A toy brand sells play sets for children aged eight and up through large retailers, which reopen the price every year. It needs a mini ducted racing quadcopter that a beginner can fly in a living room. It should hold its height with the throttle stick released and survive bumps against walls. A child must be able to change the cell without tools.

The brand's other toys share one cell and charger, so the aircraft must take that cell. The cell carries a keyed two-pole female plug, 2.0 mm pitch, on its end, and is charged outside the aircraft.

The maker is a plastics toy factory with hand assembly benches. Its tool room builds plain two-part moulds, without sliding cores. Assemblers have hand tools and simple rests.

| Need | Target or limit |
|---|---|
| Yearly volume | 200,000 |
| Space in the retail tray | 95 × 95 × 35 mm |
| Flying mass, with cell | at most 26 g |
| Cell, given | 3.7 V, 220 mAh, 5.5 A; 17 × 32 × 7 mm, 6.3 g |
| Spare cells to accept | 6.5 to 7.5 mm thick, up to 17.5 wide and 32.3 long |
| Mean power in flight | 9.6 W |
| Flight time | 0.08 h (4.8 min) |
| Full thrust | at least 1.8 times the flying weight |
| Push on cell or plug when fitting | 15 N |
| Sideways knock at any foot | 2.5 N without a lasting bend |
| Radio reach | 50 m in the open |
| Surroundings | dry rooms, 10 to 35 °C |
| Toy safety | EN 71-1; EN 62115, including blocked motors |
| Factory cost, cell included | USD 7, falling 3 % a year |

## Design

## What 26 grams and one small cell allow

The cell gives 0.22 Ah. At 9.6 W and 3.7 V the mean current is 2.6 A, so a charge lasts 0.22 / 2.6 = 0.085 h. That is only 6 % over the target, so mass and motor current decide most choices. I aim for 23 g, or 5.75 g a rotor in hover.

The other load cases are full thrust, a thumb pushing the cell home, a knock on a foot, a bump against a wall and a blocked rotor.

## Rotor size, drive and the place of the cell

| Choice | Option | Result |
|---|---|---|
| Rotor | 31 mm, aircraft 83.5 mm wide | chosen |
| | about 37 mm, filling the 95 mm tray | needs about 19 % more torque in hover, and longer duct walls |
| Drive | brushed motor, direct | chosen: one switch a motor |
| | brushless | six switches a motor, 24 instead of 4, or of 8 if each brushed motor gets a second one as its cut-out; works against USD 7 |
| | brushed with gears | four gear pairs and four more shafts to fit by hand |
| Cell | below the ducts | chosen |
| | between the duct lips | its corners would cut into the ducts |

A larger rotor needs less air power, but turns more slowly still, so its torque rises. The motor current dies away between control pulses, so the cell supplies nearly the motor's mean current, which follows torque. The larger rotor would therefore shorten the flight.

The rotors stand 46.5 mm apart, with 37 mm lips. A centred cell's corner lies 16.4 mm from a rotor axis, inside the lip's 18.5 mm radius. Below the ducts it passes with 0.3 mm to spare. The flight board sits at lip height between the ducts, under the canopy.

The cell's centre is 3 mm behind the middle. With its plug it moves the balance about 1.1 mm aft, so the rear rotors carry about 5 % more than the average.

## Torque at each rotor

All four drives are alike except for their hand; diagonal pairs turn the same way. Each motor is 6 × 14 mm, with 14,000 rpm/V, 1.2 ohm and 0.68 mN·m/A.

| State | Speed, estimated | Torque | Current |
|---|---|---|---|
| Hover | 19,000 rpm | 0.33 mN·m | 0.55 A |
| Full throttle | 28,000 rpm | 0.78 mN·m | 1.2 A |
| Blocked | 0 | 2.1 mN·m | 3.7 / 1.2 = 3.1 A |

Full throttle needs 28,000 / 14,000 + 1.2 × 1.2 = 3.4 V at the motor, so top thrust fades as the cell runs down. All four then draw 4.8 A of the cell's 5.5 A.

Each rotor gives 0.12 N. This passes from the commutator's shoulder to the lower bronze bush, then through the can to the frame. There is no reducer.

A blocked winding takes 11.4 W. In 0.2 s that is 2.3 J, which warms its 0.23 g of copper by about 26 K. The board senses each motor's voltage so that the firmware can cut all four within that time. If the firmware hangs or a switch fails closed, the current flows on, and the hot motor can burn a child. Before release each motor therefore needs a cut-out, not yet in the model that follows, that works without the firmware or that switch.

A resettable fuse is too coarse for this. One that holds the 1.2 A of full throttle is sure to trip only at about twice that, 2.4 A. A blocked winding draws less once it passes 3.7 / 2.4 = 1.54 ohm, which it does when about 73 K warmer, in some 0.7 s. The fuse may then never trip. A second switch for each motor, with its own current sensing and timer, looks more likely. Its tripping current and delay have to be worked out, so that it lets a start pass yet keeps the motor safe to touch, and so have its place on the board and its cost.

## One frame that a two-part mould can release

The frame combines ducts, motor sleeves, feet, board posts and cell cage in one shot. This avoids joining separate guards by hand. Polypropylene weighs about 0.9 g/cm³; ABS would add about 17 % at the same volume.

Duct walls are 0.75 mm thick, with a bell-mouth lip. The smallest blade-tip gap is 0.7 mm.

Each motor enters from above. Four ribs form a 5.91 mm circle around the 6.0 mm can; the rest of the bore is clear. The estimated grip is 25 N against 0.12 N of thrust. Snap catches over the can would need undercuts, so there are none here. A step in each of two legs takes the can's rim, 2.6 mm above the floor.

A closed ring shields the leads underneath. It is 5.0 mm across and lies within the bore above it, so no slide is needed. Mould shut-offs along the pull lean by 3°.

Two 2.5 × 0.9 mm struts and a channelled arm join each sleeve to its duct. Ribs under the struts stiffen them against a knock on the foot.

## A cell held without a tool

A sprung tongue lifts the cell against roof rails, ahead of two catches 1.2 mm deep. Its free crest stands 0.7 mm into a nominal cell. At an estimated 1 N/mm it lifts with 0.7 N, about eleven times the cell's weight. Pressing the plug end down frees the cell.

The front wall takes the push. As a fixed beam 18.1 mm long, 7 mm high and 1 mm thick, it sees 15 × 18.1 / 12 = 22.6 N·mm, or about 19 MPa averaged over its height. The cell bears only on the lower part of the wall, so the stress there is higher. If the 4.7 mm beside the cell, 0.94 mm thick on average, carried it all, it would be about 33 MPa. Polypropylene yields near 30 MPa, so no margin is shown, and the wall must be thickened before release.

## Materials and forming

| Piece | Material | Process and what it asks |
|---|---|---|
| Frame | PP | injection moulding; drafted walls, no undercuts |
| Propellers, two hands | PA6 | injection moulding; two moulds, blades that do not overlap from above |
| Canopy | PET, 0.3 mm | vacuum forming; drafted skirt, trimmed and pierced |
| Flight board | FR4, 0.8 mm | etched and placed in panels |
| Barometer foam | open-cell foam | die cutting; flat outline |

The canopy is sheet because the frame's PP at 0.75 mm would weigh about 1.6 times as much for the same area. At 200,000 a year, moulds for the frame and both propellers are spread over enough pieces.

The propeller's tight bore is 0.75 mm on a 0.8 mm shaft, a stretch of 6.7 %. The nylon is conditioned in damp air before pressing.

Motors, cell, connectors, screws, silicone grommets and pressure sensor are bought as common types.

## Leads and aerial

Motor leads turn above the foot ring, rise beside the sleeve and run in the arm's channel. Two pairs of ribs keep them there. Keyed plugs enter from below the board. The power lead passes through a gripping notch in the rear bridge, with slack for drawing the plug.

The 31 mm aerial is a quarter wave at 2.4 GHz and lies under the canopy's spine. A foam-covered pressure sensor serves height hold.

## Bench order and service

1. Drop each motor's plug through its sleeve and press the motor down to its steps.
2. Set the board on its grommets, drive the front and rear screws, and connect the motors.
3. Fit the canopy with two screws.
4. Press on the propellers, with the motors supported from below.
5. Slide in the cell and connect it.

The canopy comes off with the propellers in place. Drawing a propeller takes about as much force as the sleeve's grip, so the can must be held.

## Against the brief

| Target | Verdict |
|---|---|
| 200,000 a year | Served by moulded, formed and common bought parts; output to be tested |
| Tray | Met: 83.5 × 83.5 × 31 mm in 95 × 95 × 35 mm |
| Mass | Met: about 23 g; the board's chips are not drawn, but the 3 g left cover them |
| Given cell and spares | Met for size: cage takes 6.5 to 7.7 mm thick, 17.8 wide, 32.4 long; hold on a 6.5 mm cell to be tested, as the tongue is then pressed down only 0.2 mm; creep under a thicker cell may use that up, and the crest must then be raised |
| 9.6 W and 0.08 h | To be tested; 0.085 h calculated, if the cell yields its full 0.22 Ah at 2.6 A |
| Thrust | To be tested; 4 × 0.12 / 0.226 = 2.1 times weight |
| 15 N push | To be tested; about 19 MPa averaged over the front wall's height, up to 33 MPa at its lower part, so it must first be thickened |
| 2.5 N knock | To be tested; estimated 22 MPa at the worst spot |
| Bumps against walls | Not shown; the stress in the ducts at flying speed has to be worked out, and whether the catches keep the cell in |
| 50 m reach and height hold | To be tested with firmware |
| Dry rooms, 10 to 35 °C | To be tested, chiefly sleeve grip when warm; no seals, so hair can reach the motors |
| EN 71-1, EN 62115 | Missed for blocked motors: firmware alone cuts them off, until each has that cut-out; the rest to be tested; ducts ring the blades |
| USD 7, falling yearly | Not costed; served by brushed direct drive, one-shot frame and common bought parts; parts, moulds and labour have to be added up before release |
| Cell change without tools | Met: draw the plug, press the cell's end down and pull |

Two more points stay open. The blades steepen from about 29° at a radius of 6 mm to 39° at the tip, against the efficient twist, which costs hover power. If a flight falls short of 4.8 min, they need a new twist. The connectors also run above their steady ratings: 2.6 A mean and 4.8 A at full throttle on a 2 A power plug, and up to 1.2 A on 1 A motor plugs. Their temperature needs testing over a full flight. The motor plugs must give way to a stronger type, and the brand must be asked whether its cell's plug may carry these currents.

design.py (build123d, millimetres) builds the pieces and their assembly, and ends with product, the parts list, where each made piece names the folder of its shop programs. Its other words: bodies: what moves as one, the first standing still; joins: how the copies of a body hold; joints: a tree, each at 0 in the pose drawn; cables: drawn only; order: each copy with the way it comes from, and how far; show: about six seconds of the product at work; yearly: how many are made in a year; spec: the ratings, loads, sizes and flows of such a product; turn: leaves its place by turning; drives: what moves each axis; balances: it walks, flies, swims or balances; tolerances: datums, sizes and fits that matter, by piece.

FILE: design.py
"""Ducted toy quadcopter of the 65 mm class. The nose points to -y."""
from functools import cache
from math import atan, cos, radians, sin, sqrt, tan

from build123d import *


WIDTH, HEIGHT = 83.5, 31
WALL = 0.75
DRAFT, LEAST_DRAFT = 1, 0.7
SHUT_DRAFT = 3  # where the mould's halves shut on each other
GRIP, RIB_R = 0.045, 0.4  # squeeze a side in friction seats, and radius of small ribs

# Ducts
LIP_R, LIP_Z, DUCT_Z = 18.5, 21.5, 13.5
FLARE_R, FLARE_ANGLE = 3.9, 55  # the bell mouth, in the middle of its wall
RIM_R, RIM_Z = LIP_R - WALL / 2, LIP_Z - WALL / 2
OFFSET = WIDTH / 2 - LIP_R  # of each rotor from both centre lines
ARM_ANGLE = 60  # of the inner arms from the wing line
STRUT_W, STRUT_T, STRUT_STEP = 2.5, 0.9, 120
STRUT_BLEND = 0.6  # at both roots
GUSSET_H, GUSSET_END = 1.6, 15.5  # a rib under each strut takes a sideways knock on the foot
DUCT_EDGE = 0.3  # chamfer round the lower rim, along which the cell passes
ARM_W, ARM_EDGE, GROOVE_W = 2.75, 0.25, 1.25  # the groove for the motor's leads
PINCHES, PINCH_W, PINCH_LEAD = (8.5, 14), 0.8, 0.6  # two pairs of ribs with tapered ends keep the leads in it
HOOD_W, HOOD_END, HOOD_BLEND = 5.2, 7.5, 0.4  # on the rear arms only

# Motor: coreless 6 x 14 (type 614) with a 0.8 shaft; its can reaches down between the legs
MOTOR_D, MOTOR_L = 6, 14
MOTOR_Z = 2.6  # room for the leads to turn under the motor and above the foot ring
CAN_TOP = MOTOR_Z + MOTOR_L
SHAFT_D, SHAFT_OUT, SHAFT_END = 0.8, 5, 0.6
CAN_T, CAP_H, CAP_IN = 0.3, 2.4, 1
LEAD_AT = 1.2  # the leads leave the brush cap's end face
TUBE_D, TUBE_Z = 1.9, 4.4
BUSH_D, BUSH_L, BUSH_OUT = 1.5, 1.6, 0.5
MAGNET_D, MAGNET_L, MAGNET_Z = 4.2, 8.4, 4.8
COIL_D, COIL_T, COIL_L, COIL_Z = 5.1, 0.3, 9.8, 3.2
COMMUTATOR_D, COMMUTATOR_Z, DISC_T = 1.3, 1.5, 0.8

# Motor sleeves and feet
SLEEVE_D, SLEEVE_LOW, SLEEVE_TOP = 7.9, 8.9, 16.2
# The closed sleeve grips the can by four ribs, with about 25 N against 0.13 N of thrust; the rest of the bore is clear of it
GRIP_R, BORE_R = MOTOR_D / 2 - GRIP, MOTOR_D / 2 + 0.05
SLEEVE_BAND = (-0.06, 0.02)  # of the bore and of the circle within its ribs, which come off one pin
BORE_RIBS, RIB_SEAT, RIB_LEAD = (42, 138, 222, 318), 2.9, 0.9
SHOULDER_R = 2.65  # a step in each leg carries the can's rim
LEG_W = 4.1  # at the sleeve
FOOT_D, FOOT_BORE, FOOT_H = 5, 3.6, 0.7  # the closed ring shields the leads from below, and lies within the bore so that the mould needs no slides

# Bridges and posts: the whoop pattern of 25.5 square, turned 45 degrees
POST_AT = 18
BRIDGE_IN, BRIDGE_LOW, BRIDGE_T = 15.1, 14.2, 0.85
SEAT_Z, SEAT_D = 19.5, 5
PIN_D, PILOT_D, PILOT_L = 2.9, 1.1, 4.7
WEB_R = LIP_R + 0.1  # webs fill the room under the lips
NOTCH_W, NOTCH_Z = 1.8, 16.6  # grips the two power leads
LEDGE, LEDGE_AT, LEDGE_Z, LEDGE_ANGLE = (1, 1.5, 0.7), 18.8, 21.4, 4  # on both front lips, 1.1 clear of the board; they take a push on the canopy's nose
TIE_Y, TIE_LOW = 24.9, 17.6  # a bar between the rear ducts, under the canopy's tail

# Cell and its cage. A tongue in the floor lifts the cell against the roof, ahead of two rigid catches; to draw it, press its plug end down.
CELL_W, CELL_L, CELL_H, CELL_FRONT, CELL_EDGE = 17, 32, 7, -13, 1.2
CELL_PLAY, CELL_SWELL = 0.4, 0.7  # the cage takes a pouch up to 17.8 x 32.4 x 7.7, and the tongue reaches one of 6.5
ROOF_Z, ROOF_IN, ROOF_RAMP = DUCT_Z - 0.3, 5.8, (2.4, 1.5)
CELL_Z, CELL_REAR = ROOF_Z - CELL_H, CELL_FRONT + CELL_L
CAGE_X, CAGE_CORNER = CELL_W / 2 + CELL_PLAY, 0.4
RAIL_TOP, RAIL_T = 15.5, 0.8
CATCH, CATCH_X, CATCH_T, CATCH_LAND, CATCH_RAMP = 1.2, 3.8, 1.1, 0.6, 25
CELL_TILT = 2.2  # tail down, it passes under the catches
STRAP_W, STRAP_T = 3, 1.1
FRONT_STRAP, REAR_STRAP = (-7, CELL_Z - CELL_SWELL - 0.2), (8.5, CELL_Z - CELL_SWELL - CATCH)  # y, and the height of the floor
TONGUE_W, TONGUE_BLEND, TONGUE_CREST, TONGUE_GAP = 7, 1.2, 2.4, 1
TONGUE_ROOT, TONGUE_TIP = FRONT_STRAP[0] + STRAP_W / 2, REAR_STRAP[0] - STRAP_W / 2 - TONGUE_GAP
TONGUE_FREE = 0.7
STOP_T, STOP_LOW, STOP_TAB = 1, 8.5, (6, 2.8)  # the front wall hangs on two cheeks, and its tab holds the cell's nose down
RAIL_IN = CAGE_X + 0.15

# Flight board on its grommets
BOARD_T, EAR_R, BOARD_GAP = 0.8, 4, 0.5
GROMMET_D, GROMMET_WAIST, GROMMET_BORE = 5, 3.7, 2.8
GROMMET_LIP, GROMMET_SQUEEZE = 1, 0.2  # each lip as fitted, and what the screw takes off it
BOARD_Z = SEAT_Z + GROMMET_LIP
POST_Z = BOARD_Z + BOARD_T + GROMMET_LIP
BARO_AT, BARO = (0, -8.5), (2.5, 2, 0.95)
FOAM, FOAM_CORNER = (4, 5, 3), 0.6
AERIAL_AT, AERIAL_HOLE = (3, -12.4), 0.5

# Plugs: Molex PicoBlade 1.25 for the motors, PH 2.0 for the cell
SOCKET_X, SOCKET_Y = 12.3, 4.2
SOCKET, SOCKET_PITCH, SOCKET_HOLE = (3.2, 4.25, 4.2), 1.25, 0.5
SOCKET_TAIL = 1.2  # the 2.3 tails are cropped before soldering, which leaves 0.6 under the canopy's deck
PLUG, PLUG_OUT = (2.2, 3.25, 3.4), 0.9
POWER_SHROUD, POWER_PITCH, POWER_BOOT = (5.9, 6, 4.5), 2, (4.6, 3, 2.6)  # the B2B-PH pin header on the aircraft's lead, and the sleeve over its soldered tails
POWER_NOSE, POWER_COLLAR = (4.7, 4.85, 3.3), 2  # the PHR-2 housing on the cell, with its contacts sunk
POWER_SLACK = 3  # in both strands of the loop, so that the plug can be drawn
PIN_W, PIN_OUT = 0.4, 2.6
POWER_PAD_Y, POWER_HOLE = 12.6, 0.8
MOTOR_WIRE, POWER_WIRE, AERIAL_L = 0.5, 1, 31

# Screws: thread-forming, with a washer head
SCREW_D, SCREW_L, SCREW_PITCH = 1.4, 4, 0.45
WASHER_D, WASHER_T, HEAD_D, HEAD_H = 4.5, 0.3, 2.7, 0.7

SHEET, CANOPY_HOLE = 0.3, 1.8
DECK_Z, SKIRT_Z = POST_Z + SHEET, LIP_Z + 0.1
SKIRT_DRAFT, DECK_EDGE, TRIM = 5, 0.7, 1.5
SCALLOP_R, NOSE_Y, NOSE_CORNER, TAIL_Y, TAIL_CORNER = 18.7, -25.1, 4.4, 30.4, 2.1
TIP_X, TIP_SWEEP, TIP_CORNER = 23.2, 15, 1.1
# The spine: y, top, reach of the crown, x and share of the height at the knee, half width at the foot
SPINE = [
    (-24.3, 22.5, 0.8, 1.1, 0.5, 1.3),
    (-23.5, 23.6, 1.4, 2.2, 0.55, 2.6),
    (-22, 24.7, 2.1, 3.2, 0.6, 3.7),
    (-19.5, 25.9, 3.0, 3.9, 0.65, 4.4),
    (-16.5, 27.2, 4.0, 4.3, 0.55, 5.3),
    (-13, 28.6, 4.9, 4.5, 0.35, 7.1),
    (-9, 29.8, 5.5, 4.4, 0.12, 9.6),
    (-5, 30.7, 5.7, 4.2, 0.05, 11),
    (-1, HEIGHT, 5.7, 4.2, 0.04, 11.4),
    (3, 30.6, 5.6, 4.2, 0.05, 11.1),
    (7.5, 29.5, 5.4, 4.2, 0.1, 10),
    (12, 28.0, 4.8, 4.2, 0.28, 7.7),
    (16, 26.7, 4.1, 4.0, 0.5, 5.5),
    (20, 25.7, 3.6, 3.8, 0.7, 4.4),
    (24, 25.1, 3.5, 3.8, 0.8, 4.2),
    (26.8, 24.7, 3.6, 3.9, 0.8, 4.5),
    (28.5, 24.3, 3.5, 3.9, 0.8, 4.5),
    (29.4, 23.5, 3.1, 3.5, 0.7, 4.0),
    (29.8, 22.5, 2.7, 3.0, 0.6, 3.3),
]

# Propellers, 31 across
PROP_Z, BLADES, PROP_POSE = CAN_TOP + 0.4, 4, 45
HUB_D, DOME_Z, HUB_WALL = 6.9, 3.8, 0.8
BOSS_D, BOSS_Z, PROP_BORE = 2.3, 0.5, 0.75  # the bore comes off a ground pin, and the nylon is conditioned before it is pressed on
PROP_BAND = (-0.04, 0.02)  # of that bore
PROP_GRIP, PROP_GUIDE = 1.5, 0.82  # only the bore's end is tight, so that a thumb presses a propeller on; the rest guides
BLADE_TIP, BLADE_CORNER = 15.35, 0.6
BLADE_T, BLADE_EDGE = 0.64, 0.3
# A clockwise blade: radius, leading edge y and z, trailing edge y and z, camber. It is a fan blade of even depth whose chord narrows, so it is steepest at the tip.
BLADE = [
    (2.1, -2.05, 3.45, 2.2, 0.3, 0.45),
    (3.3, -3.2, 3.55, 2.1, 0.3, 0.55),
    (4.6, -3.8, 3.6, 2.05, 0.3, 0.6),
    (6.1, -3.95, 3.6, 1.95, 0.3, 0.6),
    (7.8, -3.8, 3.62, 1.85, 0.32, 0.55),
    (9.6, -3.55, 3.65, 1.7, 0.35, 0.5),
    (11.5, -3.3, 3.7, 1.6, 0.4, 0.45),
    (13.4, -3.0, 3.75, 1.45, 0.48, 0.4),
    (15.5, -2.7, 3.8, 1.35, 0.55, 0.35),
]

# Rotors: side in x and y, and sense from above (1 is anticlockwise)
ROTORS = {"front right": (-1, -1, 1), "front left": (1, -1, -1), "rear left": (1, 1, 1), "rear right": (-1, 1, -1)}
CENTRES = [(x * OFFSET, y * OFFSET) for x, y, _ in ROTORS.values()]
# At each rotor on the floor, with x along its inner arm
PODS = [Location((x * OFFSET, y * OFFSET, 0), -y * (90 + x * (90 - ARM_ANGLE))) for x, y, _ in ROTORS.values()]
LEDGES = [Location((x * OFFSET, y * OFFSET, LEDGE_Z), 90 + x * (90 - LEDGE_ANGLE)) * Pos(LEDGE_AT, 0) for x, y, _ in ROTORS.values() if y < 0]
# Each socket's first pin, its plus, is the outer one
SOCKETS = [Location((x * SOCKET_X, y * SOCKET_Y, BOARD_Z), 90 - y * 90) for x, y, _ in ROTORS.values()]
SOCKET_PINS = [[tuple((socket * Pos(0, side * SOCKET_PITCH / 2)).position)[:2] for side in (1, -1)] for socket in SOCKETS]
SIDE_POSTS, END_POSTS = [(-POST_AT, 0), (POST_AT, 0)], [(0, -POST_AT), (0, POST_AT)]
POWER_PADS = [(side * POWER_PITCH / 2, POWER_PAD_Y) for side in (1, -1)]
UP = (Align.CENTER, Align.CENTER, Align.MIN)
DOWN = (Align.CENTER, Align.CENTER, Align.MAX)
FROM_AXIS = (Align.MIN, Align.CENTER)


def lean(height, angle=DRAFT):
    return height * tan(radians(angle))


def duct_line(out):
    """Foot, start, middle and end of the flare, on a line that lies `out` outside the middle of the duct's wall."""
    r0, z0 = RIM_R + FLARE_R * cos(radians(FLARE_ANGLE)), RIM_Z - FLARE_R * sin(radians(FLARE_ANGLE))
    flare = [(r0 - (FLARE_R - out) * cos(radians(a)), z0 + (FLARE_R - out) * sin(radians(a))) for a in (DRAFT, FLARE_ANGLE / 2, FLARE_ANGLE)]
    return [(flare[0][0] - lean(flare[0][1] - DUCT_Z), DUCT_Z), *flare]


def bore_line():
    """A sleeve's bore from the foot ring, over the shoulder, to its mouth."""
    return [(SHOULDER_R - lean(MOTOR_Z - FOOT_H, SHUT_DRAFT), FOOT_H), (SHOULDER_R, MOTOR_Z), (BORE_R, MOTOR_Z), (BORE_R + lean(SLEEVE_TOP - MOTOR_Z, LEAST_DRAFT), SLEEVE_TOP)]


@cache
def bore_rib():
    """Round, about its own axis: a straight seat from the sleeve's lower edge, a slight taper, and a lead-in."""
    seat, tip = SLEEVE_LOW + RIB_SEAT, SLEEVE_TOP - 0.4
    with BuildPart() as rib:
        with BuildSketch(Plane.XZ):
            Polygon((0, SLEEVE_LOW), (RIB_R, SLEEVE_LOW), (RIB_R, seat), (RIB_R - lean(tip - RIB_LEAD - seat, LEAST_DRAFT), tip - RIB_LEAD), (RIB_R / 5, tip), (0, tip), align=None)
        revolve(axis=Axis.Z)
    return rib.part


@cache
def leg_room():
    """The slab in which a sleeve's two legs lie; it narrows toward the floor."""
    with BuildPart() as slab:
        with BuildSketch(Plane.XZ):
            Polygon((0, 0), (LEG_W / 2 - lean(SLEEVE_LOW, SHUT_DRAFT), 0), (LEG_W / 2, SLEEVE_LOW), (0, SLEEVE_LOW), align=None)
            mirror(about=Plane.YZ)
        extrude(amount=SLEEVE_D, both=True)
    return slab.part


@cache
def inner_arm(hooded):
    """From the rotor's axis to the duct, narrowing upward; the hood blends into it."""
    with BuildPart() as arm:
        with BuildSketch(Plane.XY.offset(DUCT_Z)) as plan:
            Rectangle(duct_line(0)[0][0], ARM_W, align=FROM_AXIS)
            if hooded:
                Rectangle(HOOD_END, HOOD_W, align=FROM_AXIS)
                fillet(plan.vertices().group_by(Axis.X)[1].sort_by(Axis.Y)[::3], WALL)
                fillet([v for v in plan.vertices() if abs(v.X - HOOD_END) < 0.01 and abs(v.Y) < ARM_W / 2 + 0.01], HOOD_BLEND)
        extrude(amount=SLEEVE_TOP - DUCT_Z)
        draft(arm.faces().sort_by(Axis.Z)[1:-1], Plane.XY.offset(DUCT_Z), DRAFT)
        fillet(arm.edges().group_by(Axis.Z)[-1].sort_by(Axis.X)[1:-1], ARM_EDGE)
    return arm.part


@cache
def strut():
    """A flat spoke along x, blended into sleeve and duct, with its gusset."""
    root, end, top = SLEEVE_D / 2 - 0.05, duct_line(-WALL / 2)[0][0] + 0.05, DUCT_Z + STRUT_T
    with BuildPart() as spoke:
        with BuildSketch(Plane.XZ) as section:
            with Locations((root, DUCT_Z)):
                Rectangle(end - root, STRUT_T, align=(Align.MIN, Align.MIN))
            with Locations((root, DUCT_Z - 2 * STRUT_BLEND)):
                Rectangle(WALL / 3, STRUT_T + 4 * STRUT_BLEND, align=(Align.MAX, Align.MIN))
            with Locations((end, DUCT_Z)):
                Rectangle(WALL / 2, STRUT_T + 2 * STRUT_BLEND, align=(Align.MIN, Align.MIN))
            fillet([v for v in section.vertices() if root - 0.01 < v.X < end + 0.01 and DUCT_Z - 0.01 < v.Y < top + 0.01], STRUT_BLEND)
        revolve(axis=Axis.Z)
        Box(LIP_R, STRUT_W, LIP_Z, align=(Align.MIN, Align.CENTER, Align.MIN), mode=Mode.INTERSECT)
        with BuildSketch(Plane.XZ):
            Polygon((root - WALL / 3, DUCT_Z), (root - WALL / 3, DUCT_Z - GUSSET_H), (GUSSET_END, DUCT_Z), align=None)
        extrude(amount=WALL / 2, both=True)
    return spoke.part


def drafted(length, width, height):
    """A block on the ducts' lower plane, from the rotor's axis along x, that narrows upward."""
    with BuildPart() as block:
        with BuildSketch(Plane.XY.offset(DUCT_Z)):
            Rectangle(length, width, align=FROM_AXIS)
        extrude(amount=height)
        draft(block.faces().sort_by(Axis.Z)[1:-1], Plane.XY.offset(DUCT_Z), DRAFT)
    return block.part


@cache
def duct_room():
    """All that a duct encloses, to the middle of its wall."""
    line = duct_line(0)
    with BuildPart() as room:
        with BuildSketch(Plane.XZ):
            with BuildLine():
                Polyline(line[3], (RIM_R, LIP_Z + 1), (0, LIP_Z + 1), (0, DUCT_Z), line[0], line[1])
                ThreePointArc(*line[1:])
            make_face()
        revolve(axis=Axis.Z)
    return room.part


@cache
def lead_groove(hooded):
    """The hollow under an inner arm and its hood, in which a motor's leads run to the board."""
    depth = SLEEVE_TOP - WALL - DUCT_Z
    hollow, channel = drafted(HOOD_END - WALL, HOOD_W - 2 * WALL, depth), drafted(RIM_R - WALL, GROOVE_W, depth)
    with BuildPart() as groove:
        add(channel)
        if hooded:
            add(hollow)
        with Locations((0, 0, DUCT_Z)):
            Cone(SLEEVE_D / 2, SLEEVE_D / 2 + lean(depth), depth, align=UP, mode=Mode.SUBTRACT)
        for x in PINCHES:
            with BuildSketch(Plane.YZ.offset(x)):
                Polygon((GROOVE_W / 2 + 0.05, DUCT_Z), (PINCH_W / 2, DUCT_Z + PINCH_LEAD), (PINCH_W / 2, SLEEVE_TOP), (GROOVE_W / 2 + 0.05, SLEEVE_TOP), align=None)
                mirror(about=Plane.YZ)
            extrude(amount=WALL / 2, both=True, mode=Mode.SUBTRACT)
    return groove.part


@cache
def pod(hooded):
    """One duct with its struts, inner arm, motor sleeve and foot."""
    inner, outer, outside = duct_line(-WALL / 2), duct_line(WALL / 2), SLEEVE_D / 2
    arm, groove, spoke, legs, rib = inner_arm(hooded), lead_groove(hooded), strut(), leg_room(), bore_rib()
    with BuildPart() as windows:
        Cylinder(SLEEVE_D, SLEEVE_LOW, align=UP)
        add(legs, mode=Mode.SUBTRACT)
        Cylinder(FOOT_D / 2, FOOT_H, align=UP, mode=Mode.SUBTRACT)
    with BuildPart() as part:
        with BuildSketch(Plane.XZ) as wall:
            with BuildLine():
                Polyline(inner[1], inner[0], outer[0], outer[1])
                ThreePointArc(*outer[1:])
                ThreePointArc(outer[3], (RIM_R, LIP_Z), inner[3])
                ThreePointArc(*inner[1:])
            make_face()
            chamfer(wall.vertices().group_by(Axis.Y)[0].sort_by(Axis.X)[-1], DUCT_EDGE)
        revolve(axis=Axis.Z)
        add(arm)
        Cylinder(outside - WALL / 2, LIP_Z, align=UP, mode=Mode.SUBTRACT)
        with BuildSketch(Plane.XZ) as sleeve:
            Polygon((FOOT_BORE / 2, 0), (outside - lean(DUCT_Z, LEAST_DRAFT), 0), (outside, DUCT_Z), (outside - lean(SLEEVE_TOP - DUCT_Z, LEAST_DRAFT), SLEEVE_TOP),
                    *bore_line()[::-1], (FOOT_BORE / 2, FOOT_H), align=None)
            fillet(sleeve.vertices().group_by(Axis.Y)[0].sort_by(Axis.X)[-1], 1.1)
            chamfer(sleeve.vertices().group_by(Axis.Y)[-1].sort_by(Axis.X)[0], 0.3)
        revolve(axis=Axis.Z)
        for angle in (STRUT_STEP, -STRUT_STEP):
            add(spoke, rotation=(0, 0, angle))
        with Locations(*[Rot(0, 0, angle) * Pos(GRIP_R + RIB_R, 0) for angle in BORE_RIBS]):
            add(rib)
        add([windows.part, groove], mode=Mode.SUBTRACT)
    return part.part


@cache
def strap_blocks():
    """The cage's two straps, before the cell's room is cut out."""
    with BuildPart() as blocks:
        for y, floor in (FRONT_STRAP, REAR_STRAP):
            rise = DUCT_Z - floor + STRAP_T
            with BuildSketch(Plane.XY.offset(floor - STRAP_T)):
                with Locations((0, y)):
                    Rectangle(2 * (RAIL_IN + RAIL_T - lean(rise, LEAST_DRAFT)), STRAP_W)
            with BuildSketch(Plane.XY.offset(DUCT_Z)):
                with Locations((0, y)):
                    Rectangle(2 * (RAIL_IN + RAIL_T), STRAP_W + 2 * lean(rise, SHUT_DRAFT))
            loft()
            fillet(blocks.edges().filter_by(Axis.Y).filter_by_position(Axis.Z, floor - STRAP_T - 0.01, floor - STRAP_T + 0.01), CAGE_CORNER + STRAP_T)
    return blocks.part


def tongue_line(down=0):
    """Root, crest and tip of the tongue's upper face, or of a line `down` under it."""
    return [(FRONT_STRAP[0], FRONT_STRAP[1] - down), (TONGUE_ROOT + 0.2, FRONT_STRAP[1] - down), (TONGUE_CREST, CELL_Z + TONGUE_FREE - down),
            (TONGUE_TIP, REAR_STRAP[1] + CELL_EDGE / 2 - down)]


@cache
def tongue():
    """The leaf that lifts the cell, blended into the front strap."""
    top, under = tongue_line(), tongue_line(STRAP_T)
    with BuildPart() as leaf:
        with BuildSketch(Plane.YZ):
            with BuildLine():
                for line in (top, under):
                    Spline(*line[1:], tangents=[(1, 0), (1, 0), (1, -0.6)])
                Polyline(top[1], top[0], under[0], under[1])
                Line(top[-1], under[-1])
            make_face()
        extrude(amount=TONGUE_W / 2 + TONGUE_BLEND, both=True)
        with BuildSketch() as plan:
            with Locations((0, TONGUE_ROOT)):
                Rectangle(CELL_W, STRAP_W, align=(Align.CENTER, Align.MAX))
                Rectangle(TONGUE_W, CELL_L, align=(Align.CENTER, Align.MIN))
            fillet([v for v in plan.vertices() if abs(v.Y - TONGUE_ROOT) < 0.01 and abs(v.X) < TONGUE_W / 2 + 0.01], TONGUE_BLEND)
        extrude(amount=DUCT_Z, mode=Mode.INTERSECT)
    return leaf.part


@cache
def under_lips():
    """The room under the four lips, in which the webs lie."""
    with BuildPart() as room:
        with Locations(*[(x, y, DUCT_Z) for x, y in CENTRES]):
            Cone(WEB_R + lean(RIM_Z - DUCT_Z, SHUT_DRAFT), WEB_R, RIM_Z - DUCT_Z, align=UP)
    return room.part


@cache
def bridge():
    """The angle section between two ducts, with its post."""
    half, plate = OFFSET / 2, SEAT_Z - WALL
    back, below = POST_AT + BRIDGE_T / 2, SEAT_Z - (POST_Z - PILOT_L - WALL)
    thin, lips = lean(plate - BRIDGE_LOW, LEAST_DRAFT), under_lips()
    with BuildPart() as webs:
        with Locations((BRIDGE_IN, 0, SEAT_Z)):
            Box(back - BRIDGE_IN, 2 * half, RIM_Z - SEAT_Z, align=(Align.MIN, Align.CENTER, Align.MIN))
        add(lips, mode=Mode.INTERSECT)
    with BuildPart() as part:
        with BuildSketch(Plane.XZ):
            Polygon((BRIDGE_IN, plate), (back - BRIDGE_T, plate), (back - BRIDGE_T + thin, BRIDGE_LOW), (back - thin, BRIDGE_LOW), (back, plate),
                    (back, SEAT_Z), (BRIDGE_IN, SEAT_Z), align=None)
        extrude(amount=half, both=True)
        add(webs.part)
        with Locations((POST_AT, 0, SEAT_Z)):
            Cylinder(SEAT_D / 2, WALL, align=DOWN)
            Cone(PIN_D / 2 - lean(below, LEAST_DRAFT), PIN_D / 2, below, align=DOWN)
            Cone(PIN_D / 2, PIN_D / 2 - lean(POST_Z - SEAT_Z, LEAST_DRAFT), POST_Z - SEAT_Z, align=UP)
        chamfer(part.faces().sort_by(Axis.Z)[-1].edges(), 0.15)
        with Locations((POST_AT, 0, POST_Z)):
            Cone(PILOT_D / 2 - lean(PILOT_L / 2, LEAST_DRAFT), PILOT_D / 2 + lean(PILOT_L / 2, LEAST_DRAFT), PILOT_L, align=DOWN, mode=Mode.SUBTRACT)
            Cone(PILOT_D / 2, SCREW_D / 2, 0.2, align=DOWN, mode=Mode.SUBTRACT)
    return part.part


@cache
def cell_catch():
    """A rib from the rear bridge to the tie: the roof over the cell's tail, a square catch behind it, and a ramp that leads the cell under."""
    face, low = CELL_REAR + CELL_PLAY, ROOF_Z - CATCH
    narrow = CATCH_T / 2 - lean(SEAT_Z - low, LEAST_DRAFT)
    with BuildPart() as rib:
        with BuildSketch(Plane.YZ) as side:
            Polygon((BRIDGE_IN, SEAT_Z), (BRIDGE_IN + lean(SEAT_Z - ROOF_Z), ROOF_Z), (face, ROOF_Z), (face, low), (face + CATCH_LAND, low),
                    (TIE_Y, low + lean(TIE_Y - face - CATCH_LAND, CATCH_RAMP)), (TIE_Y + lean(SEAT_Z - low), SEAT_Z), align=None)
            fillet(side.vertices().sort_by(Axis.X)[1], CELL_EDGE)
        extrude(amount=CATCH_T, both=True)
        with BuildSketch(Plane.XZ):
            Polygon((-narrow, low), (narrow, low), (CATCH_T / 2, SEAT_Z), (-CATCH_T / 2, SEAT_Z), align=None)
        extrude(amount=-WIDTH / 2, mode=Mode.INTERSECT)
    return rib.part


def roof_line():
    """The top of a roof rail, which runs between the straps and turns up toward the entering cell."""
    start, end = TONGUE_ROOT + 1, REAR_STRAP[0] - STRAP_W / 2 - 0.8
    return [(start, ROOF_Z + RAIL_T), (end - ROOF_RAMP[0], ROOF_Z + RAIL_T), (end, ROOF_Z + RAIL_T + ROOF_RAMP[1])]


def make_frame():
    front_pod, rear_pod, one_bridge, room, blocks, spring, lips, catch = pod(False), pod(True), bridge(), duct_room(), strap_blocks(), tongue(), under_lips(), cell_catch()
    stop, rail_out, spread = CELL_FRONT - STOP_T, RAIL_IN + RAIL_T, lean(RIM_Z - DUCT_Z, LEAST_DRAFT)
    with BuildPart() as webs:
        with BuildSketch(Plane.XZ):
            Polygon((RAIL_IN, DUCT_Z), (rail_out, DUCT_Z), (rail_out + spread, RIM_Z), (RAIL_IN - spread, RIM_Z), align=None)
            mirror(about=Plane.YZ)
        extrude(amount=POST_AT, both=True)
        with BuildSketch(Plane.YZ):
            Polygon((stop, DUCT_Z), (CELL_FRONT, DUCT_Z), (CELL_FRONT + spread, RIM_Z), (stop - spread, RIM_Z), align=None)
        extrude(amount=RAIL_IN + RAIL_T / 2, both=True)
        add(lips, mode=Mode.INTERSECT)
    with BuildPart() as frame:
        # Cell cage: two straps, the tongue on the front one, and the side rails
        add(blocks)
        for y, floor in (FRONT_STRAP, REAR_STRAP):
            with BuildSketch(Plane.XZ.offset(-y)) as bay:
                Polygon((-CAGE_X, floor), (CAGE_X, floor), (RAIL_IN, DUCT_Z), (-RAIL_IN, DUCT_Z), align=None)
                fillet(bay.vertices().group_by(Axis.Y)[0], CAGE_CORNER)
            extrude(amount=STRAP_W, both=True, mode=Mode.SUBTRACT)
        add(spring)
        with Locations(*[(side * (RAIL_IN + RAIL_T / 2), 0, DUCT_Z) for side in (-1, 1)]):
            Box(RAIL_T, 2 * POST_AT, RAIL_TOP - DUCT_Z, align=UP)
        # The front wall with its cheeks and its tab, and the two roof rails
        with BuildSketch(Plane.XY.offset(DUCT_Z)):
            with Locations((0, FRONT_STRAP[0])):
                Rectangle(2 * rail_out, FRONT_STRAP[0] - stop, align=(Align.CENTER, Align.MAX))
                Rectangle(2 * RAIL_IN, FRONT_STRAP[0] - CELL_FRONT, align=(Align.CENTER, Align.MAX), mode=Mode.SUBTRACT)
        extrude(amount=DUCT_Z - STOP_LOW, dir=(0, 0, -1), taper=LEAST_DRAFT)
        with Locations((0, stop + STOP_T / 2, DUCT_Z)):
            Box(2 * RAIL_IN + RAIL_T, STOP_T, RAIL_TOP - DUCT_Z, align=UP)
        with BuildSketch(Plane.YZ) as tab:
            with Locations((stop + STOP_T / 2, ROOF_Z)):
                Rectangle(STOP_TAB[1] + STOP_T / 2, RAIL_T, align=(Align.MIN, Align.MIN))
            chamfer(tab.vertices().group_by(Axis.Y)[0].sort_by(Axis.X)[-1], DUCT_Z - ROOF_Z)
        extrude(amount=STOP_TAB[0] / 2, both=True)
        for x in (ROOF_IN, -RAIL_IN - RAIL_T / 2):
            with BuildSketch(Plane.YZ.offset(x)):
                Polygon(*roof_line(), *[(y, z - RAIL_T) for y, z in roof_line()[::-1]], align=None)
            extrude(amount=RAIL_IN + RAIL_T / 2 - ROOF_IN, dir=(1, 0, 0))
        add(webs.part)
        # Bridges; the rear one is notched for the power leads, and carries the cell's catches together with the tie
        with PolarLocations(0, 4):
            add(one_bridge)
        with BuildSketch(Plane.XZ.offset(-POST_AT)):
            Polygon((0, BRIDGE_LOW), (NOTCH_W / 2 + 0.5, BRIDGE_LOW), (NOTCH_W / 2, BRIDGE_LOW + 0.8), (NOTCH_W / 2, NOTCH_Z), (0, NOTCH_Z), align=None)
            mirror(about=Plane.YZ)
        extrude(amount=BRIDGE_T, both=True, mode=Mode.SUBTRACT)
        with BuildSketch(Plane.YZ):
            with Locations((TIE_Y, SEAT_Z)):
                Rectangle(BRIDGE_T, LEDGE_Z - SEAT_Z, align=(Align.CENTER, Align.MIN))
                Trapezoid(BRIDGE_T, SEAT_Z - TIE_LOW, 90 - DRAFT, rotation=180, align=(Align.CENTER, Align.MIN))
        extrude(amount=OFFSET / 2, both=True)
        with GridLocations(2 * CATCH_X, 0, 2, 1):
            add(catch)
        # Ducts
        with Locations(*PODS):
            add(room, mode=Mode.SUBTRACT)
        with Locations(*PODS[:2]):
            add(front_pod)
        with Locations(*PODS[2:]):
            add(rear_pod)
        with Locations(*LEDGES):
            Box(*LEDGE, align=DOWN)
    return frame.part


def blade_line(row, side=0, margin=0):
    """Points across a blade's section: on its camber line (side 0), its back (1) or its face (-1), run on by `margin` of the chord."""
    _, lead_y, lead_z, trail_y, trail_z, camber = row
    points = []
    for share in (-margin, 0.06, 0.16, 0.32, 0.5, 0.68, 0.84, 0.94, 1 + margin):
        slope = (trail_z - lead_z + 4 * camber * (1 - 2 * share)) / (trail_y - lead_y)
        thick = (BLADE_T - (BLADE_T - BLADE_EDGE) * (2 * share - 1) ** 8) * sqrt(1 + slope**2)
        points.append((lead_y + share * (trail_y - lead_y), lead_z + share * (trail_z - lead_z) + 4 * camber * share * (1 - share) + side * thick / 2))
    return points


@cache
def propeller():
    hub = HUB_D / 2
    hollow = hub - HUB_WALL
    with BuildPart() as blade:
        for row in BLADE:
            top, under = blade_line(row, 1), blade_line(row, -1)
            with BuildSketch(Plane.YZ.offset(row[0])):
                with BuildLine():
                    Spline(*top)
                    Line(top[-1], under[-1])
                    Spline(*under[::-1])
                    Line(under[0], top[0])
                make_face()
        loft()
        # A square tip with rounded corners
        with BuildSketch() as plan:
            Polygon((0, -HUB_D), (BLADE_TIP, BLADE[-1][1] - 0.08), (BLADE_TIP, BLADE[-1][3] + 0.05), (0, hub), align=None)
            fillet(plan.vertices().group_by(Axis.X)[-1], BLADE_CORNER)
        extrude(amount=DOME_Z + hub, mode=Mode.INTERSECT)
    with BuildPart() as prop:
        with BuildSketch(Plane.XZ):
            with BuildLine():
                Polyline((0, DOME_Z + hub), (0, 0), (hub + lean(DOME_Z, LEAST_DRAFT), 0), (hub, DOME_Z))
                RadiusArc((hub, DOME_Z), (0, DOME_Z + hub), -hub)
            make_face()
        revolve(axis=Axis.Z)
        with PolarLocations(0, BLADES):
            add(blade.part)
        # The hub is cored out round its boss
        root, end = BOSS_D / 2 + lean(DOME_Z), CAN_TOP + SHAFT_OUT - PROP_Z
        crown = (root, DOME_Z + sqrt(hollow**2 - root**2))
        with BuildSketch(Plane.XZ):
            with BuildLine():
                Polyline(crown, (BOSS_D / 2, BOSS_Z), (PROP_GUIDE / 2 + 0.2, BOSS_Z), (PROP_GUIDE / 2, BOSS_Z + 0.3), (PROP_GUIDE / 2, end - PROP_GRIP - 0.2),
                         (PROP_BORE / 2, end - PROP_GRIP), (PROP_BORE / 2, end), (0, end), (0, 0), (hollow + lean(DOME_Z), 0), (hollow, DOME_Z))
                RadiusArc((hollow, DOME_Z), crown, -hollow)
            make_face()
        revolve(axis=Axis.Z, mode=Mode.SUBTRACT)
    return prop.part


def make_clockwise_propeller():
    return propeller()


def make_anticlockwise_propeller():
    clockwise = propeller()
    with BuildPart() as prop:
        add(clockwise)
        mirror(about=Plane.XZ, mode=Mode.REPLACE)
    return prop.part


def canopy_plan(inset):
    """The canopy's outline: a round nose, swept wing tips and a square tail between four scallops."""
    tips = [(TIP_X - inset / cos(radians(TIP_SWEEP)) - lean(y, TIP_SWEEP), y) for y in (-OFFSET / 3, OFFSET / 3)]
    half = [(OFFSET / 2, NOSE_Y + inset), *tips, (OFFSET / 2, TAIL_Y - inset)]
    with BuildSketch() as plan:
        Polygon(*half, *[(-x, y) for x, y in half[::-1]], align=None)
        with Locations(*CENTRES):
            Circle(SCALLOP_R + inset, mode=Mode.SUBTRACT)
        fillet([v for v in plan.vertices() if abs(v.X) > POST_AT], TIP_CORNER - inset)
        fillet(plan.vertices().group_by(Axis.Y)[-1], TAIL_CORNER - inset)
        fillet(plan.vertices().group_by(Axis.Y)[0], NOSE_CORNER - inset)
    return plan.sketch


def spine_section(k, inset):
    """Place along y and points across the spine at its row k, `inset` under the skin."""
    y, top, crown, knee, share, foot = SPINE[k]
    before, after = SPINE[max(k - 1, 0)], SPINE[min(k + 1, len(SPINE) - 1)]
    slope = atan((after[1] - before[1]) / (after[0] - before[0]))
    low = DECK_Z - 0.4
    flank = Edge.make_bezier((0, top), (crown, top), (knee, low + share * (top - low) + 0.2), (foot, low))
    half = []
    for t in (0.12, 0.25, 0.4, 0.55, 0.7, 0.85, 1):
        at, along = flank.position_at(t), flank.tangent_at(t)
        half.append((at.X + inset * along.Y * max(cos(slope), 0.7), at.Y - inset * along.X * cos(slope)))
    return y + inset * sin(slope), [*[(-x, z) for x, z in half[::-1]], (0, top - inset * cos(slope)), *half]


@cache
def canopy_body(inset, bottom):
    """The solid under the canopy's skin (inset 0) or under its inner face, down to the height `bottom`."""
    top = DECK_Z - inset
    plan = canopy_plan(inset + lean(bottom - SKIRT_Z, SKIRT_DRAFT))
    sections = [spine_section(k, inset) for k in range(len(SPINE))]
    with BuildPart() as spine:
        for y, points in sections:
            base = SKIRT_Z + 0.1 - inset
            with BuildSketch(Plane.XZ.offset(-y)):
                with BuildLine():
                    Spline(*points)
                    Polyline(points[-1], (points[-1][0], base), (points[0][0], base), points[0])
                make_face()
        loft()
    with BuildPart() as body:
        with BuildSketch(Plane.XY.offset(bottom)):
            add(plan)
        extrude(amount=top - bottom)
        draft(body.faces().sort_by(Axis.Z)[1:-1], Plane.XY.offset(bottom), SKIRT_DRAFT)
        fillet(body.faces().sort_by(Axis.Z)[-1].edges(), DECK_EDGE - inset)
        add(spine.part)
    return body.part


def make_canopy():
    skin, room = canopy_body(0, SKIRT_Z), canopy_body(SHEET, SKIRT_Z - TRIM)
    with BuildPart() as canopy:
        add(skin)
        add(room, mode=Mode.SUBTRACT)
        with Locations(*[(x, y, DECK_Z) for x, y in SIDE_POSTS]):
            Hole(CANOPY_HOLE / 2, 2 * SHEET)
    return canopy.part


def make_flight_board():
    side = POST_AT * sqrt(2) + 2 * EAR_R
    with BuildPart() as board:
        with BuildSketch() as outline:
            RectangleRounded(side, side, EAR_R, rotation=45)
            with Locations(*CENTRES):
                Circle(LIP_R + BOARD_GAP, mode=Mode.SUBTRACT)
            with Locations(*SIDE_POSTS, *END_POSTS):
                Circle(GROMMET_WAIST / 2, mode=Mode.SUBTRACT)
            with Locations(*[pin for pins in SOCKET_PINS for pin in pins]):
                Circle(SOCKET_HOLE / 2, mode=Mode.SUBTRACT)
            with Locations(*POWER_PADS):
                Circle(POWER_HOLE / 2, mode=Mode.SUBTRACT)
            with Locations(AERIAL_AT):
                Circle(AERIAL_HOLE / 2, mode=Mode.SUBTRACT)
        extrude(amount=BOARD_T)
    return board.part


def make_barometer():
    with BuildPart() as sensor:
        Box(*BARO, align=UP)
        with Locations((BARO[0] / 4, 0, BARO[2])):  # vent
            Hole(0.15, BARO[2] / 2)
    return sensor.part


def make_barometer_foam():
    """Lies over the sensor and sticks to the board by its two ends only, so that the vent stays open."""
    with BuildPart() as foam:
        with BuildSketch():
            RectangleRounded(*FOAM[:2], FOAM_CORNER)
        extrude(amount=FOAM[2])
    return foam.part


def make_grommet():
    """At its free height."""
    with BuildPart() as grommet:
        Cylinder(GROMMET_D / 2, POST_Z - SEAT_Z + 2 * GROMMET_SQUEEZE, align=UP)
        fillet(grommet.edges().filter_by(GeomType.CIRCLE), 0.35)
        with BuildSketch(Plane.XY.offset(GROMMET_LIP + GROMMET_SQUEEZE)):
            Circle(GROMMET_D)
            Circle(GROMMET_WAIST / 2, mode=Mode.SUBTRACT)
        extrude(amount=BOARD_T, mode=Mode.SUBTRACT)
        Hole(GROMMET_BORE / 2)
    return grommet.part


def make_screw():
    with BuildPart() as screw:
        with BuildSketch(Plane.XZ) as section:
            Polygon((0, -SCREW_L), (SCREW_D / 4, -SCREW_L), (SCREW_D / 2, SCREW_D / 2 - SCREW_L), (SCREW_D / 2, 0), (WASHER_D / 2, 0), (WASHER_D / 2, WASHER_T),
                    (HEAD_D / 2, WASHER_T), (HEAD_D / 2, WASHER_T + HEAD_H), (0, WASHER_T + HEAD_H), align=None)
            fillet(section.vertices().group_by(Axis.Y)[-1].sort_by(Axis.X)[-1], HEAD_H * 0.8)
        revolve(axis=Axis.Z)
        for plane in (Plane.XZ, Plane.YZ):  # cross recess, PH00
            with BuildSketch(plane):
                Polygon((-0.25, 0.2), (0.25, 0.2), (0.85, WASHER_T + HEAD_H), (-0.85, WASHER_T + HEAD_H), align=None)
            extrude(amount=0.18, both=True, mode=Mode.SUBTRACT)
    return screw.part


def make_motor_can():
    """The drawn steel shell, crimped over the brush cap, with the tube that carries magnet and bushes."""
    with BuildPart() as can:
        with BuildSketch(Plane.XZ) as section:
            Polygon((MOTOR_D / 2 - CAN_T, 0), (MOTOR_D / 2, 0), (MOTOR_D / 2, MOTOR_L), (BUSH_D / 2, MOTOR_L), (BUSH_D / 2, TUBE_Z), (TUBE_D / 2, TUBE_Z),
                    (TUBE_D / 2, MOTOR_L - CAN_T), (MOTOR_D / 2 - CAN_T, MOTOR_L - CAN_T), align=None)
            fillet(section.vertices().group_by(Axis.Y)[-1].sort_by(Axis.X)[-1], CAN_T)
            chamfer(section.vertices().group_by(Axis.Y)[0].sort_by(Axis.X)[-1], CAN_T / 2)
        revolve(axis=Axis.Z)
    return can.part


def make_motor_magnet():
    with BuildPart() as magnet:
        Cylinder(MAGNET_D / 2, MAGNET_L, align=UP)
        Hole(TUBE_D / 2)
    return magnet.part


def make_motor_bush():
    with BuildPart() as bush:
        Cylinder(BUSH_D / 2, BUSH_L, align=UP)
        Hole(SHAFT_D / 2 + 0.02)
    return bush.part


def make_motor_brush_cap():
    """The end cap with its thrust seat and two brushes."""
    with BuildPart() as cap:
        Cylinder(MOTOR_D / 2 - CAN_T, CAP_H, align=UP)
        with Locations((0, 0, CAP_H)):
            CounterBoreHole(SHAFT_D / 2 + 0.05, MOTOR_D / 3, CAP_IN, CAP_H - SHAFT_END)
        with PolarLocations(0, 2):
            with Locations((MOTOR_D / 7, COMMUTATOR_D / 2 + 0.07, CAP_H - CAP_IN / 2)):
                Box(MOTOR_D / 2 - CAN_T, 0.1, CAP_IN / 2)
    return cap.part


def make_motor_shaft():
    """The shaft with its commutator and the disc that carries the winding."""
    with BuildPart() as shaft:
        with Locations((0, 0, SHAFT_END)):
            Cylinder(SHAFT_D / 2, MOTOR_L + SHAFT_OUT - SHAFT_END, align=UP)
        chamfer(shaft.edges().filter_by(GeomType.CIRCLE), 0.1)
        with Locations((0, 0, COMMUTATOR_Z)):
            Cylinder(COMMUTATOR_D / 2, TUBE_Z - 0.1 - COMMUTATOR_Z, align=UP)
        with Locations((0, 0, COIL_Z)):
            Cylinder(COIL_D / 2 - COIL_T, DISC_T, align=UP)
    return shaft.part


def make_motor_winding():
    with BuildPart() as winding:
        Cylinder(COIL_D / 2, COIL_L, align=UP)
        Hole(COIL_D / 2 - COIL_T)
    return winding.part


def make_motor_socket():
    """Hangs under the board; its two cropped tails pass through it."""
    with BuildPart() as socket:
        Box(*SOCKET, align=DOWN)
        with Locations((0, 0, -SOCKET[2])):
            Box(*PLUG, align=UP, mode=Mode.SUBTRACT)
            with Locations((SOCKET[0] / 2, 0)):  # keyway
                Box(SOCKET[0] - PLUG[0], SOCKET_PITCH, PLUG[2], align=UP, mode=Mode.SUBTRACT)
        with GridLocations(0, SOCKET_PITCH, 1, 2):
            Cylinder(PIN_W / 2, SOCKET_TAIL, align=UP)
            Cylinder(PIN_W / 2, SOCKET[2] - PLUG[2] + PIN_OUT, align=DOWN)
    return socket.part


def make_motor_plug():
    with BuildPart() as plug:
        Box(*PLUG, align=UP)
        with Locations((PLUG[0] / 2, 0)):  # key
            Box((SOCKET[0] - PLUG[0]) * 0.8, SOCKET_PITCH - 0.1, PLUG[2], align=UP)
        with GridLocations(0, PLUG[1] + 2 * GRIP - 2 * RIB_R, 1, 2):  # friction ribs
            Cylinder(RIB_R, PLUG[2] - RIB_R, align=UP)
        Box(SOCKET[0], SOCKET[1], PLUG_OUT, align=DOWN)
        chamfer(plug.faces().sort_by(Axis.Z)[-1].edges(), 0.2)
        with GridLocations(0, SOCKET_PITCH, 1, 2):  # for the crimped contacts
            Hole(MOTOR_WIRE / 2 + 0.05)
    return plug.part


def make_battery():
    """A pouch with its protection circuit under the tape at the tail, and the housing of its plug on that end."""
    with BuildPart() as cell:
        Box(CELL_W, CELL_L, CELL_H, align=(Align.CENTER, Align.MIN, Align.MIN))
        fillet(cell.edges(), CELL_EDGE)
        with Locations((0, CELL_L, CELL_H / 2)):
            Box(POWER_SHROUD[0], POWER_COLLAR, POWER_SHROUD[2], align=(Align.CENTER, Align.MIN, Align.CENTER))
        with Locations((0, CELL_L + POWER_COLLAR, CELL_H / 2)):
            Box(*POWER_NOSE, align=(Align.CENTER, Align.MIN, Align.CENTER))
            with Locations((0, 0, POWER_NOSE[2] / 2)):  # key
                Box(POWER_PITCH / 2 - 0.1, POWER_NOSE[1], 0.5, align=(Align.CENTER, Align.MIN, Align.MIN))
            with GridLocations(POWER_NOSE[0] + 2 * GRIP - 2 * RIB_R, 0, 2, 1):  # friction ribs
                Cylinder(RIB_R, POWER_NOSE[1] - RIB_R, rotation=(-90, 0, 0), align=UP)
            chamfer(cell.faces().sort_by(Axis.Y)[-1].edges(), 0.2)
            with Locations(*[(x, POWER_NOSE[1], 0) for x, _ in POWER_PADS]):  # the sunk contacts, whose jaws lie on the pins
                Box(PIN_W, PIN_OUT + 1, PIN_W + 0.1, align=(Align.CENTER, Align.MAX, Align.CENTER), mode=Mode.SUBTRACT)
    return cell.part


def make_power_plug():
    """The shrouded header with its two solid pins; the leads are soldered to their tails under a sleeve."""
    with BuildPart() as plug:
        Box(*POWER_SHROUD, align=(Align.CENTER, Align.MIN, Align.CENTER))
        with Locations((0, POWER_SHROUD[1], 0)):
            Box(*POWER_BOOT, align=(Align.CENTER, Align.MIN, Align.CENTER))
        fillet(plug.edges().filter_by(Axis.Y).group_by(Axis.Y)[-1], POWER_BOOT[2] / 3)
        Box(*POWER_NOSE, align=(Align.CENTER, Align.MIN, Align.CENTER), mode=Mode.SUBTRACT)
        with Locations((0, 0, POWER_NOSE[2] / 2)):  # keyway
            Box(POWER_PITCH / 2, POWER_NOSE[1], 1, align=(Align.CENTER, Align.MIN, Align.MIN), mode=Mode.SUBTRACT)
        with Locations(*[(x, POWER_NOSE[1], 0) for x, _ in POWER_PADS]):
            Box(PIN_W, PIN_OUT, PIN_W, align=(Align.CENTER, Align.MAX, Align.CENTER))
        with Locations(*[(x, POWER_NOSE[1] + PIN_W, 0) for x, _ in POWER_PADS]):
            Cylinder(POWER_WIRE / 2 + 0.05, POWER_SHROUD[1], rotation=(-90, 0, 0), align=UP, mode=Mode.SUBTRACT)
    return plug.part

POWER_AT = (0, CELL_REAR + POWER_COLLAR, CELL_Z + CELL_H / 2)

if __name__ == "__main__":
    frame, canopy, board, barometer, foam = make_frame(), make_canopy(), make_flight_board(), make_barometer(), make_barometer_foam()
    clockwise, anticlockwise = make_clockwise_propeller(), make_anticlockwise_propeller()
    can, magnet, bush, cap, shaft, winding = make_motor_can(), make_motor_magnet(), make_motor_bush(), make_motor_brush_cap(), make_motor_shaft(), make_motor_winding()
    grommet, screw, socket, plug, battery, power_plug = make_grommet(), make_screw(), make_motor_socket(), make_motor_plug(), make_battery(), make_power_plug()
    motors = [place * Pos(0, 0, MOTOR_Z) for place in PODS]
    assembly = Compound(children=[
        Location() * frame,  # Frame-1
        Location() * canopy,  # Canopy-1
        *[Location((*at, PROP_Z), PROP_POSE) * anticlockwise for at in CENTRES[0::2]],  # Anticlockwise propeller
        *[Location((*at, PROP_Z), PROP_POSE) * clockwise for at in CENTRES[1::2]],  # Clockwise propeller
        *[motor * can for motor in motors],  # Motor can
        *[motor * Pos(0, 0, MAGNET_Z) * magnet for motor in motors],  # Motor magnet
        *[motor * Pos(0, 0, z) * bush for z in (MOTOR_L + BUSH_OUT - BUSH_L, TUBE_Z) for motor in motors],  # Motor bush
        *[motor * cap for motor in motors],  # Motor brush cap
        *[motor * shaft for motor in motors],  # Motor shaft
        *[motor * Pos(0, 0, COIL_Z) * winding for motor in motors],  # Motor winding
        Location((0, 0, BOARD_Z)) * board,  # Flight board-1
        Location((*BARO_AT, BOARD_Z + BOARD_T)) * barometer,  # Barometer-1
        Location((*BARO_AT, BOARD_Z + BOARD_T + BARO[2])) * foam,  # Barometer foam-1
        *[place * socket for place in SOCKETS],  # Motor socket
        *[place * Pos(0, 0, -SOCKET[2]) * plug for place in SOCKETS],  # Motor plug
        *[Location((*at, SEAT_Z - GROMMET_SQUEEZE)) * grommet for at in SIDE_POSTS + END_POSTS],  # Grommet
        *[Location((*at, DECK_Z)) * screw for at in SIDE_POSTS],  # Screw
        *[Location((*at, POST_Z)) * screw for at in END_POSTS],  # Screw
        Location((0, CELL_FRONT, CELL_Z)) * battery,  # Battery-1
        Location(POWER_AT) * power_plug,  # Power plug-1
    ])


def lead(colour, d, *way):
    return {"d": d, "finish": f"{colour} plastic", "through": [["airframe", list(at), list(heading)] for at, heading in way]}


def motor_lead(place, side, pin, colour):
    """Down out of the brush cap, round above the foot ring, up beside the can, through hood and groove, and up into its plug."""
    y, bend = side * MOTOR_WIRE / 2, 3.2 * MOTOR_WIRE
    riser, run = LEAD_AT + 2 * bend, DUCT_Z + PINCH_LEAD + MOTOR_WIRE / 2
    along, up, plug_end = place.x_axis.direction, Vector(0, 0, 1), Vector(*pin, BOARD_Z - SOCKET[2] - PLUG_OUT)
    way = [((LEAD_AT, y, MOTOR_Z), -up), ((LEAD_AT + bend, y, MOTOR_Z - bend), along), ((riser, y, MOTOR_Z), up), ((riser, y, run - bend), up), ((riser + bend, y, run), along),
           ((PINCHES[-1], y, run), along)]
    return lead(colour, MOTOR_WIRE, *[((place * Pos(*at)).position, heading) for at, heading in way], (plug_end - (along + up) * bend, along), (plug_end, up))


def power_lead(x, y, colour):
    """From its hole in the board through the notch in the rear bridge, under the tie, and round to its pin in the power plug."""
    bend, close, pin = 3.1 * POWER_WIRE, x * POWER_WIRE / POWER_PITCH, POWER_AT[1] + POWER_NOSE[1] + PIN_W
    end, run = POWER_AT[1] + POWER_SHROUD[1] + POWER_BOOT[1] + POWER_SLACK, POWER_AT[2] + 2 * bend
    return lead(colour, POWER_WIRE, ((x, y, BOARD_Z), (0, 0, -1)), ((x, y, run + bend), (0, 0, -1)), ((close, y + bend, run), (0, 1, 0)), ((close, POST_AT + 2, run), (0, 1, 0)),
                ((x, end, run), (0, 1, 0)), ((x, end + bend, run - bend), (0, 0, -1)), ((x, end, POWER_AT[2]), (0, -1, 0)), ((x, pin, POWER_AT[2]), (0, -1, 0)))


def aerial():
    """A quarter wave of wire, 31 long, laid back under the spine."""
    (x, y), top, bend = AERIAL_AT, BOARD_Z + BOARD_T, 3
    return lead("white", MOTOR_WIRE, ((x, y, top), (0, 0, 1)), ((x, y + bend, top + bend), (0, 1, 0)), ((x / 2, y + AERIAL_L - bend / 2, top + bend), (0, 1, 0)))


MOTOR = "coreless DC motor 6 x 14, 3.7 V 4 W, 14000 rpm a volt, 1.2 ohm, shaft 0.8"
PROPELLERS = ["Anticlockwise propeller-1", "Clockwise propeller-1", "Anticlockwise propeller-2", "Clockwise propeller-2"]
FOUR = (1, 2, 3, 4)


def motor_parts(n):
    return [f"Motor {part}-{n}" for part in ("can", "magnet", "bush", "brush cap", "shaft", "winding")] + [f"Motor bush-{n + 4}"]


product = {
    "name": "Mini ducted racing quadcopter",
    "yearly": 200000,
    "balances": True,
    "pieces": {
        "Frame": {"folder": "frame", "material": "PP", "finish": "translucent white plastic"},
        "Canopy": {"folder": "canopy", "material": "PET", "finish": "white plastic"},
        "Clockwise propeller": {"folder": "propeller_cw", "material": "PA6", "finish": "#d81e25 plastic"},
        "Anticlockwise propeller": {"folder": "propeller_ccw", "material": "PA6", "finish": "#d81e25 plastic"},
        "Flight board": {"folder": "flight_board", "material": "FR4", "finish": "green plastic"},
        "Barometer foam": {"folder": "barometer_foam", "material": "foam", "finish": "black foam"},
        "Barometer": {"bought": "BMP280 pressure sensor, 3.0 V", "material": "steel", "finish": "nickel", "grams": 0.01},
        "Motor can": {"bought": MOTOR, "material": "steel", "finish": "nickel", "grams": 0.64},
        "Motor magnet": {"bought": MOTOR, "material": "neodymium magnet", "finish": "nickel", "grams": 0.68},
        "Motor bush": {"bought": MOTOR, "material": "sintered bronze", "finish": "bronze", "grams": 0.015},
        "Motor brush cap": {"bought": MOTOR, "material": "PA6", "finish": "black plastic", "grams": 0.08},
        "Motor shaft": {"bought": MOTOR, "material": "stainless steel 420", "finish": "stainless steel", "grams": 0.1},
        "Motor winding": {"bought": MOTOR, "material": "copper", "finish": "copper", "grams": 0.23},
        "Motor socket": {"bought": "PicoBlade header, 2 poles, 1.25 pitch, tails cropped to 1.2", "material": "PA6", "finish": "ivory plastic", "grams": 0.06},
        "Motor plug": {"bought": "PicoBlade plug, 2 poles, 1.25 pitch", "material": "PA6", "finish": "ivory plastic", "grams": 0.05},
        "Grommet": {"bought": "damping grommet 2.8 x 5 for a 0.8 board", "material": "silicone", "finish": "black rubber", "grams": 0.04},
        "Screw": {"bought": "washer-head screw for plastics PWA 1.4 x 4", "material": "steel", "finish": "nickel", "grams": 0.1,
                  "threads": [{"male": True, "d": SCREW_D, "pitch": -SCREW_PITCH, "from": [0, 0, 0], "to": [0, 0, -SCREW_L]}]},
        "Battery": {"bought": "lithium polymer battery 3.7 V 220 mAh 25C with protection circuit and PH 2.0 female housing PHR-2", "material": "lithium polymer", "finish": "aluminium", "grams": 6.3},
        "Power plug": {"bought": "PH 2.0 male plug B2B-PH, 2 poles, on 26 AWG leads", "material": "PA6", "finish": "ivory plastic", "grams": 0.3},
    },
    "bodies": {"airframe": ["Frame-1"], **{f"{name} rotor": [f"Motor shaft-{n}", f"Motor winding-{n}", prop] for n, name, prop in zip(FOUR, ROTORS, PROPELLERS)}},
    "joins": [
        *[[f"Motor can-{n}", "Frame-1", "press"] for n in FOUR],
        *[[prop, f"Motor shaft-{n}", "press"] for n, prop in zip(FOUR, PROPELLERS)],
        *[[f"Motor socket-{n}", "Flight board-1", "solder"] for n in FOUR],
        *[[f"Motor plug-{n}", f"Motor socket-{n}", "press"] for n in FOUR],  # a friction lock, drawn by hand
        ["Barometer-1", "Flight board-1", "solder"],
        ["Barometer foam-1", "Barometer-1", "glue"],  # it lies dry on the lid; its two ends bend down and stick to the board
        ["Battery-1", "Frame-1", "clamp"],  # between the sprung tongue and the roof
        ["Battery-1", "Frame-1", "snap"],  # the tongue lifts its tail ahead of the catches
        ["Power plug-1", "Battery-1", "press"],  # a friction lock on the battery's nylon housing, which is drawn as one with the pouch
    ],
    "tolerances": {
        "Frame": {"features": [{"at": [*at, SLEEVE_LOW + RIB_SEAT / 2], "size": list(SLEEVE_BAND)} for at in CENTRES]},
        **{f"{hand} propeller": {"features": [{"at": [0, 0, CAN_TOP + SHAFT_OUT - PROP_Z - PROP_GRIP / 2], "d": PROP_BORE, "size": list(PROP_BAND)}]} for hand in ("Clockwise", "Anticlockwise")},
    },
    "joints": [{"name": name, "type": "hinge", "on": "airframe", "moves": f"{name} rotor", "at": [*at, SLEEVE_TOP], "axis": [0, 0, sense]}
               for (name, (_, _, sense)), at in zip(ROTORS.items(), CENTRES)],
    # Direct drive, 0.68 mN m an ampere. Estimated in hover: 5.75 gf a rotor at about 19,000 rpm, 0.33 mN m and 0.55 A. Flat out: 13 gf at about 28,000 rpm, 0.78 mN m and 1.2 A.
    # The speed is that of the motor without its propeller; stalled, it gives 2 mN m at 3 A.
    "drives": [{"joint": name, "by": [f"Motor can-{n}", f"Motor shaft-{n}"], "rated": 0.0004, "peak": 0.0009, "speed": 300000, "brake": False} for n, name in zip(FOUR, ROTORS)],
    # VBAT: the cell, 3.7 V, up to 2.6 A mean and 4.8 A flat out of its 5.5, by the power lead to J5; it is charged outside the aircraft. Pulling its plug cuts all drives.
    # Both kinds of plug are the ones usual in this class, which runs them above their catalogue's steady 2 A and 1 A for the five minutes of a flight.
    # +3V0: regulator U5, 40 mA, for controller U1, radio U2 with its wire aerial, motion sensor U3, barometer U4 and both lights, all on the board.
    # Motors 1 to 4: VBAT and the MOSFETs Q1 to Q4 with flyback diodes D1 to D4, 1.2 A each, by two leads to J1 to J4. There are no brakes or encoders.
    # R16 to R20 bring each motor's own voltage to U1 in the pauses of its pulses; a rotor that stands for 0.2 s under throttle cuts all four, its winding 30 K warmer.
    # The controller's firmware, which mixes the four speeds and cuts them for a blocked rotor or a lost radio, is no part of this design
    "cables": [
        *[motor_lead(place, side, pin, colour) for place, pins, (_, _, sense) in zip(PODS, SOCKET_PINS, ROTORS.values())
          for side, pin, colour in zip((-sense, sense), pins, ("white", "black") if sense > 0 else ("red", "blue"))],
        *[power_lead(*pad, colour) for pad, colour in zip(POWER_PADS, ("red", "black"))],
        aerial(),
    ],
    # Each motor plug comes on its motor's leads, drops through the sleeve ahead of it and leaves between the legs, and the power plug hangs on the board; they stand where they are plugged in
    "order": [
        {"put": ["Frame-1"]},
        *[{"put": motor_parts(n), "from": [0, 0, 1], "travel": 25} for n in FOUR],
        {"group": "board", "steps": [
            {"put": ["Flight board-1"]},
            {"put": [f"Motor socket-{n}" for n in FOUR], "from": [0, 0, -1], "travel": 5},
            {"put": ["Barometer-1"], "from": [0, 0, 1], "travel": 3},
            {"put": ["Barometer foam-1"], "from": [0, 0, 1], "travel": 6},
            {"put": [f"Grommet-{n}" for n in FOUR], "from": [0, 0, 1], "travel": 5},
        ]},
        {"put": ["@board"], "from": [0, 0, 1], "travel": 16},
        {"put": ["Screw-3", "Screw-4"], "from": [0, 0, 1], "travel": 28},
        {"put": [f"Motor plug-{n}" for n in FOUR], "from": [0, 0, -1], "travel": 22},
        {"put": ["Canopy-1"], "from": [0, 0, 1], "travel": 40},
        {"put": ["Screw-1", "Screw-2"], "from": [0, 0, 1], "travel": 52},
        {"put": PROPELLERS, "from": [0, 0, 1], "travel": 42},
        {"put": ["Battery-1"], "turn": {"at": [0, CELL_FRONT, STOP_LOW], "axis": [-1, 0, 0], "angle": CELL_TILT}, "from": [0, 1, -lean(1, CELL_TILT)], "travel": 56},
        {"put": ["Power plug-1"], "from": [0, 1, 0], "travel": 70},
    ],
    "show": [
        {"light": True, "seconds": 0.5},
        {"move": {name: 360 for name in ROTORS}, "seconds": 1.2},
        {"move": {name: 2160 for name in ROTORS}, "seconds": 2.2, "steady": True},
        {"move": {name: 3600 + 360 * sense for name, (_, _, sense) in ROTORS.items()}, "seconds": 2.1, "steady": True},
    ],
    "spec": {"size": [WIDTH, WIDTH, HEIGHT], "grams": 23, "volts": 3.7, "watts": 9.6, "run_hours": 0.08,
             # Full thrust on each propeller, and a thumb that pushes the cell or its plug home
             "loads": [*[{"on": prop, "newtons": 0.12, "way": [0, 0, 1]} for prop in PROPELLERS], {"on": "Battery-1", "newtons": 15, "way": [0, -1, 0]}]},
}
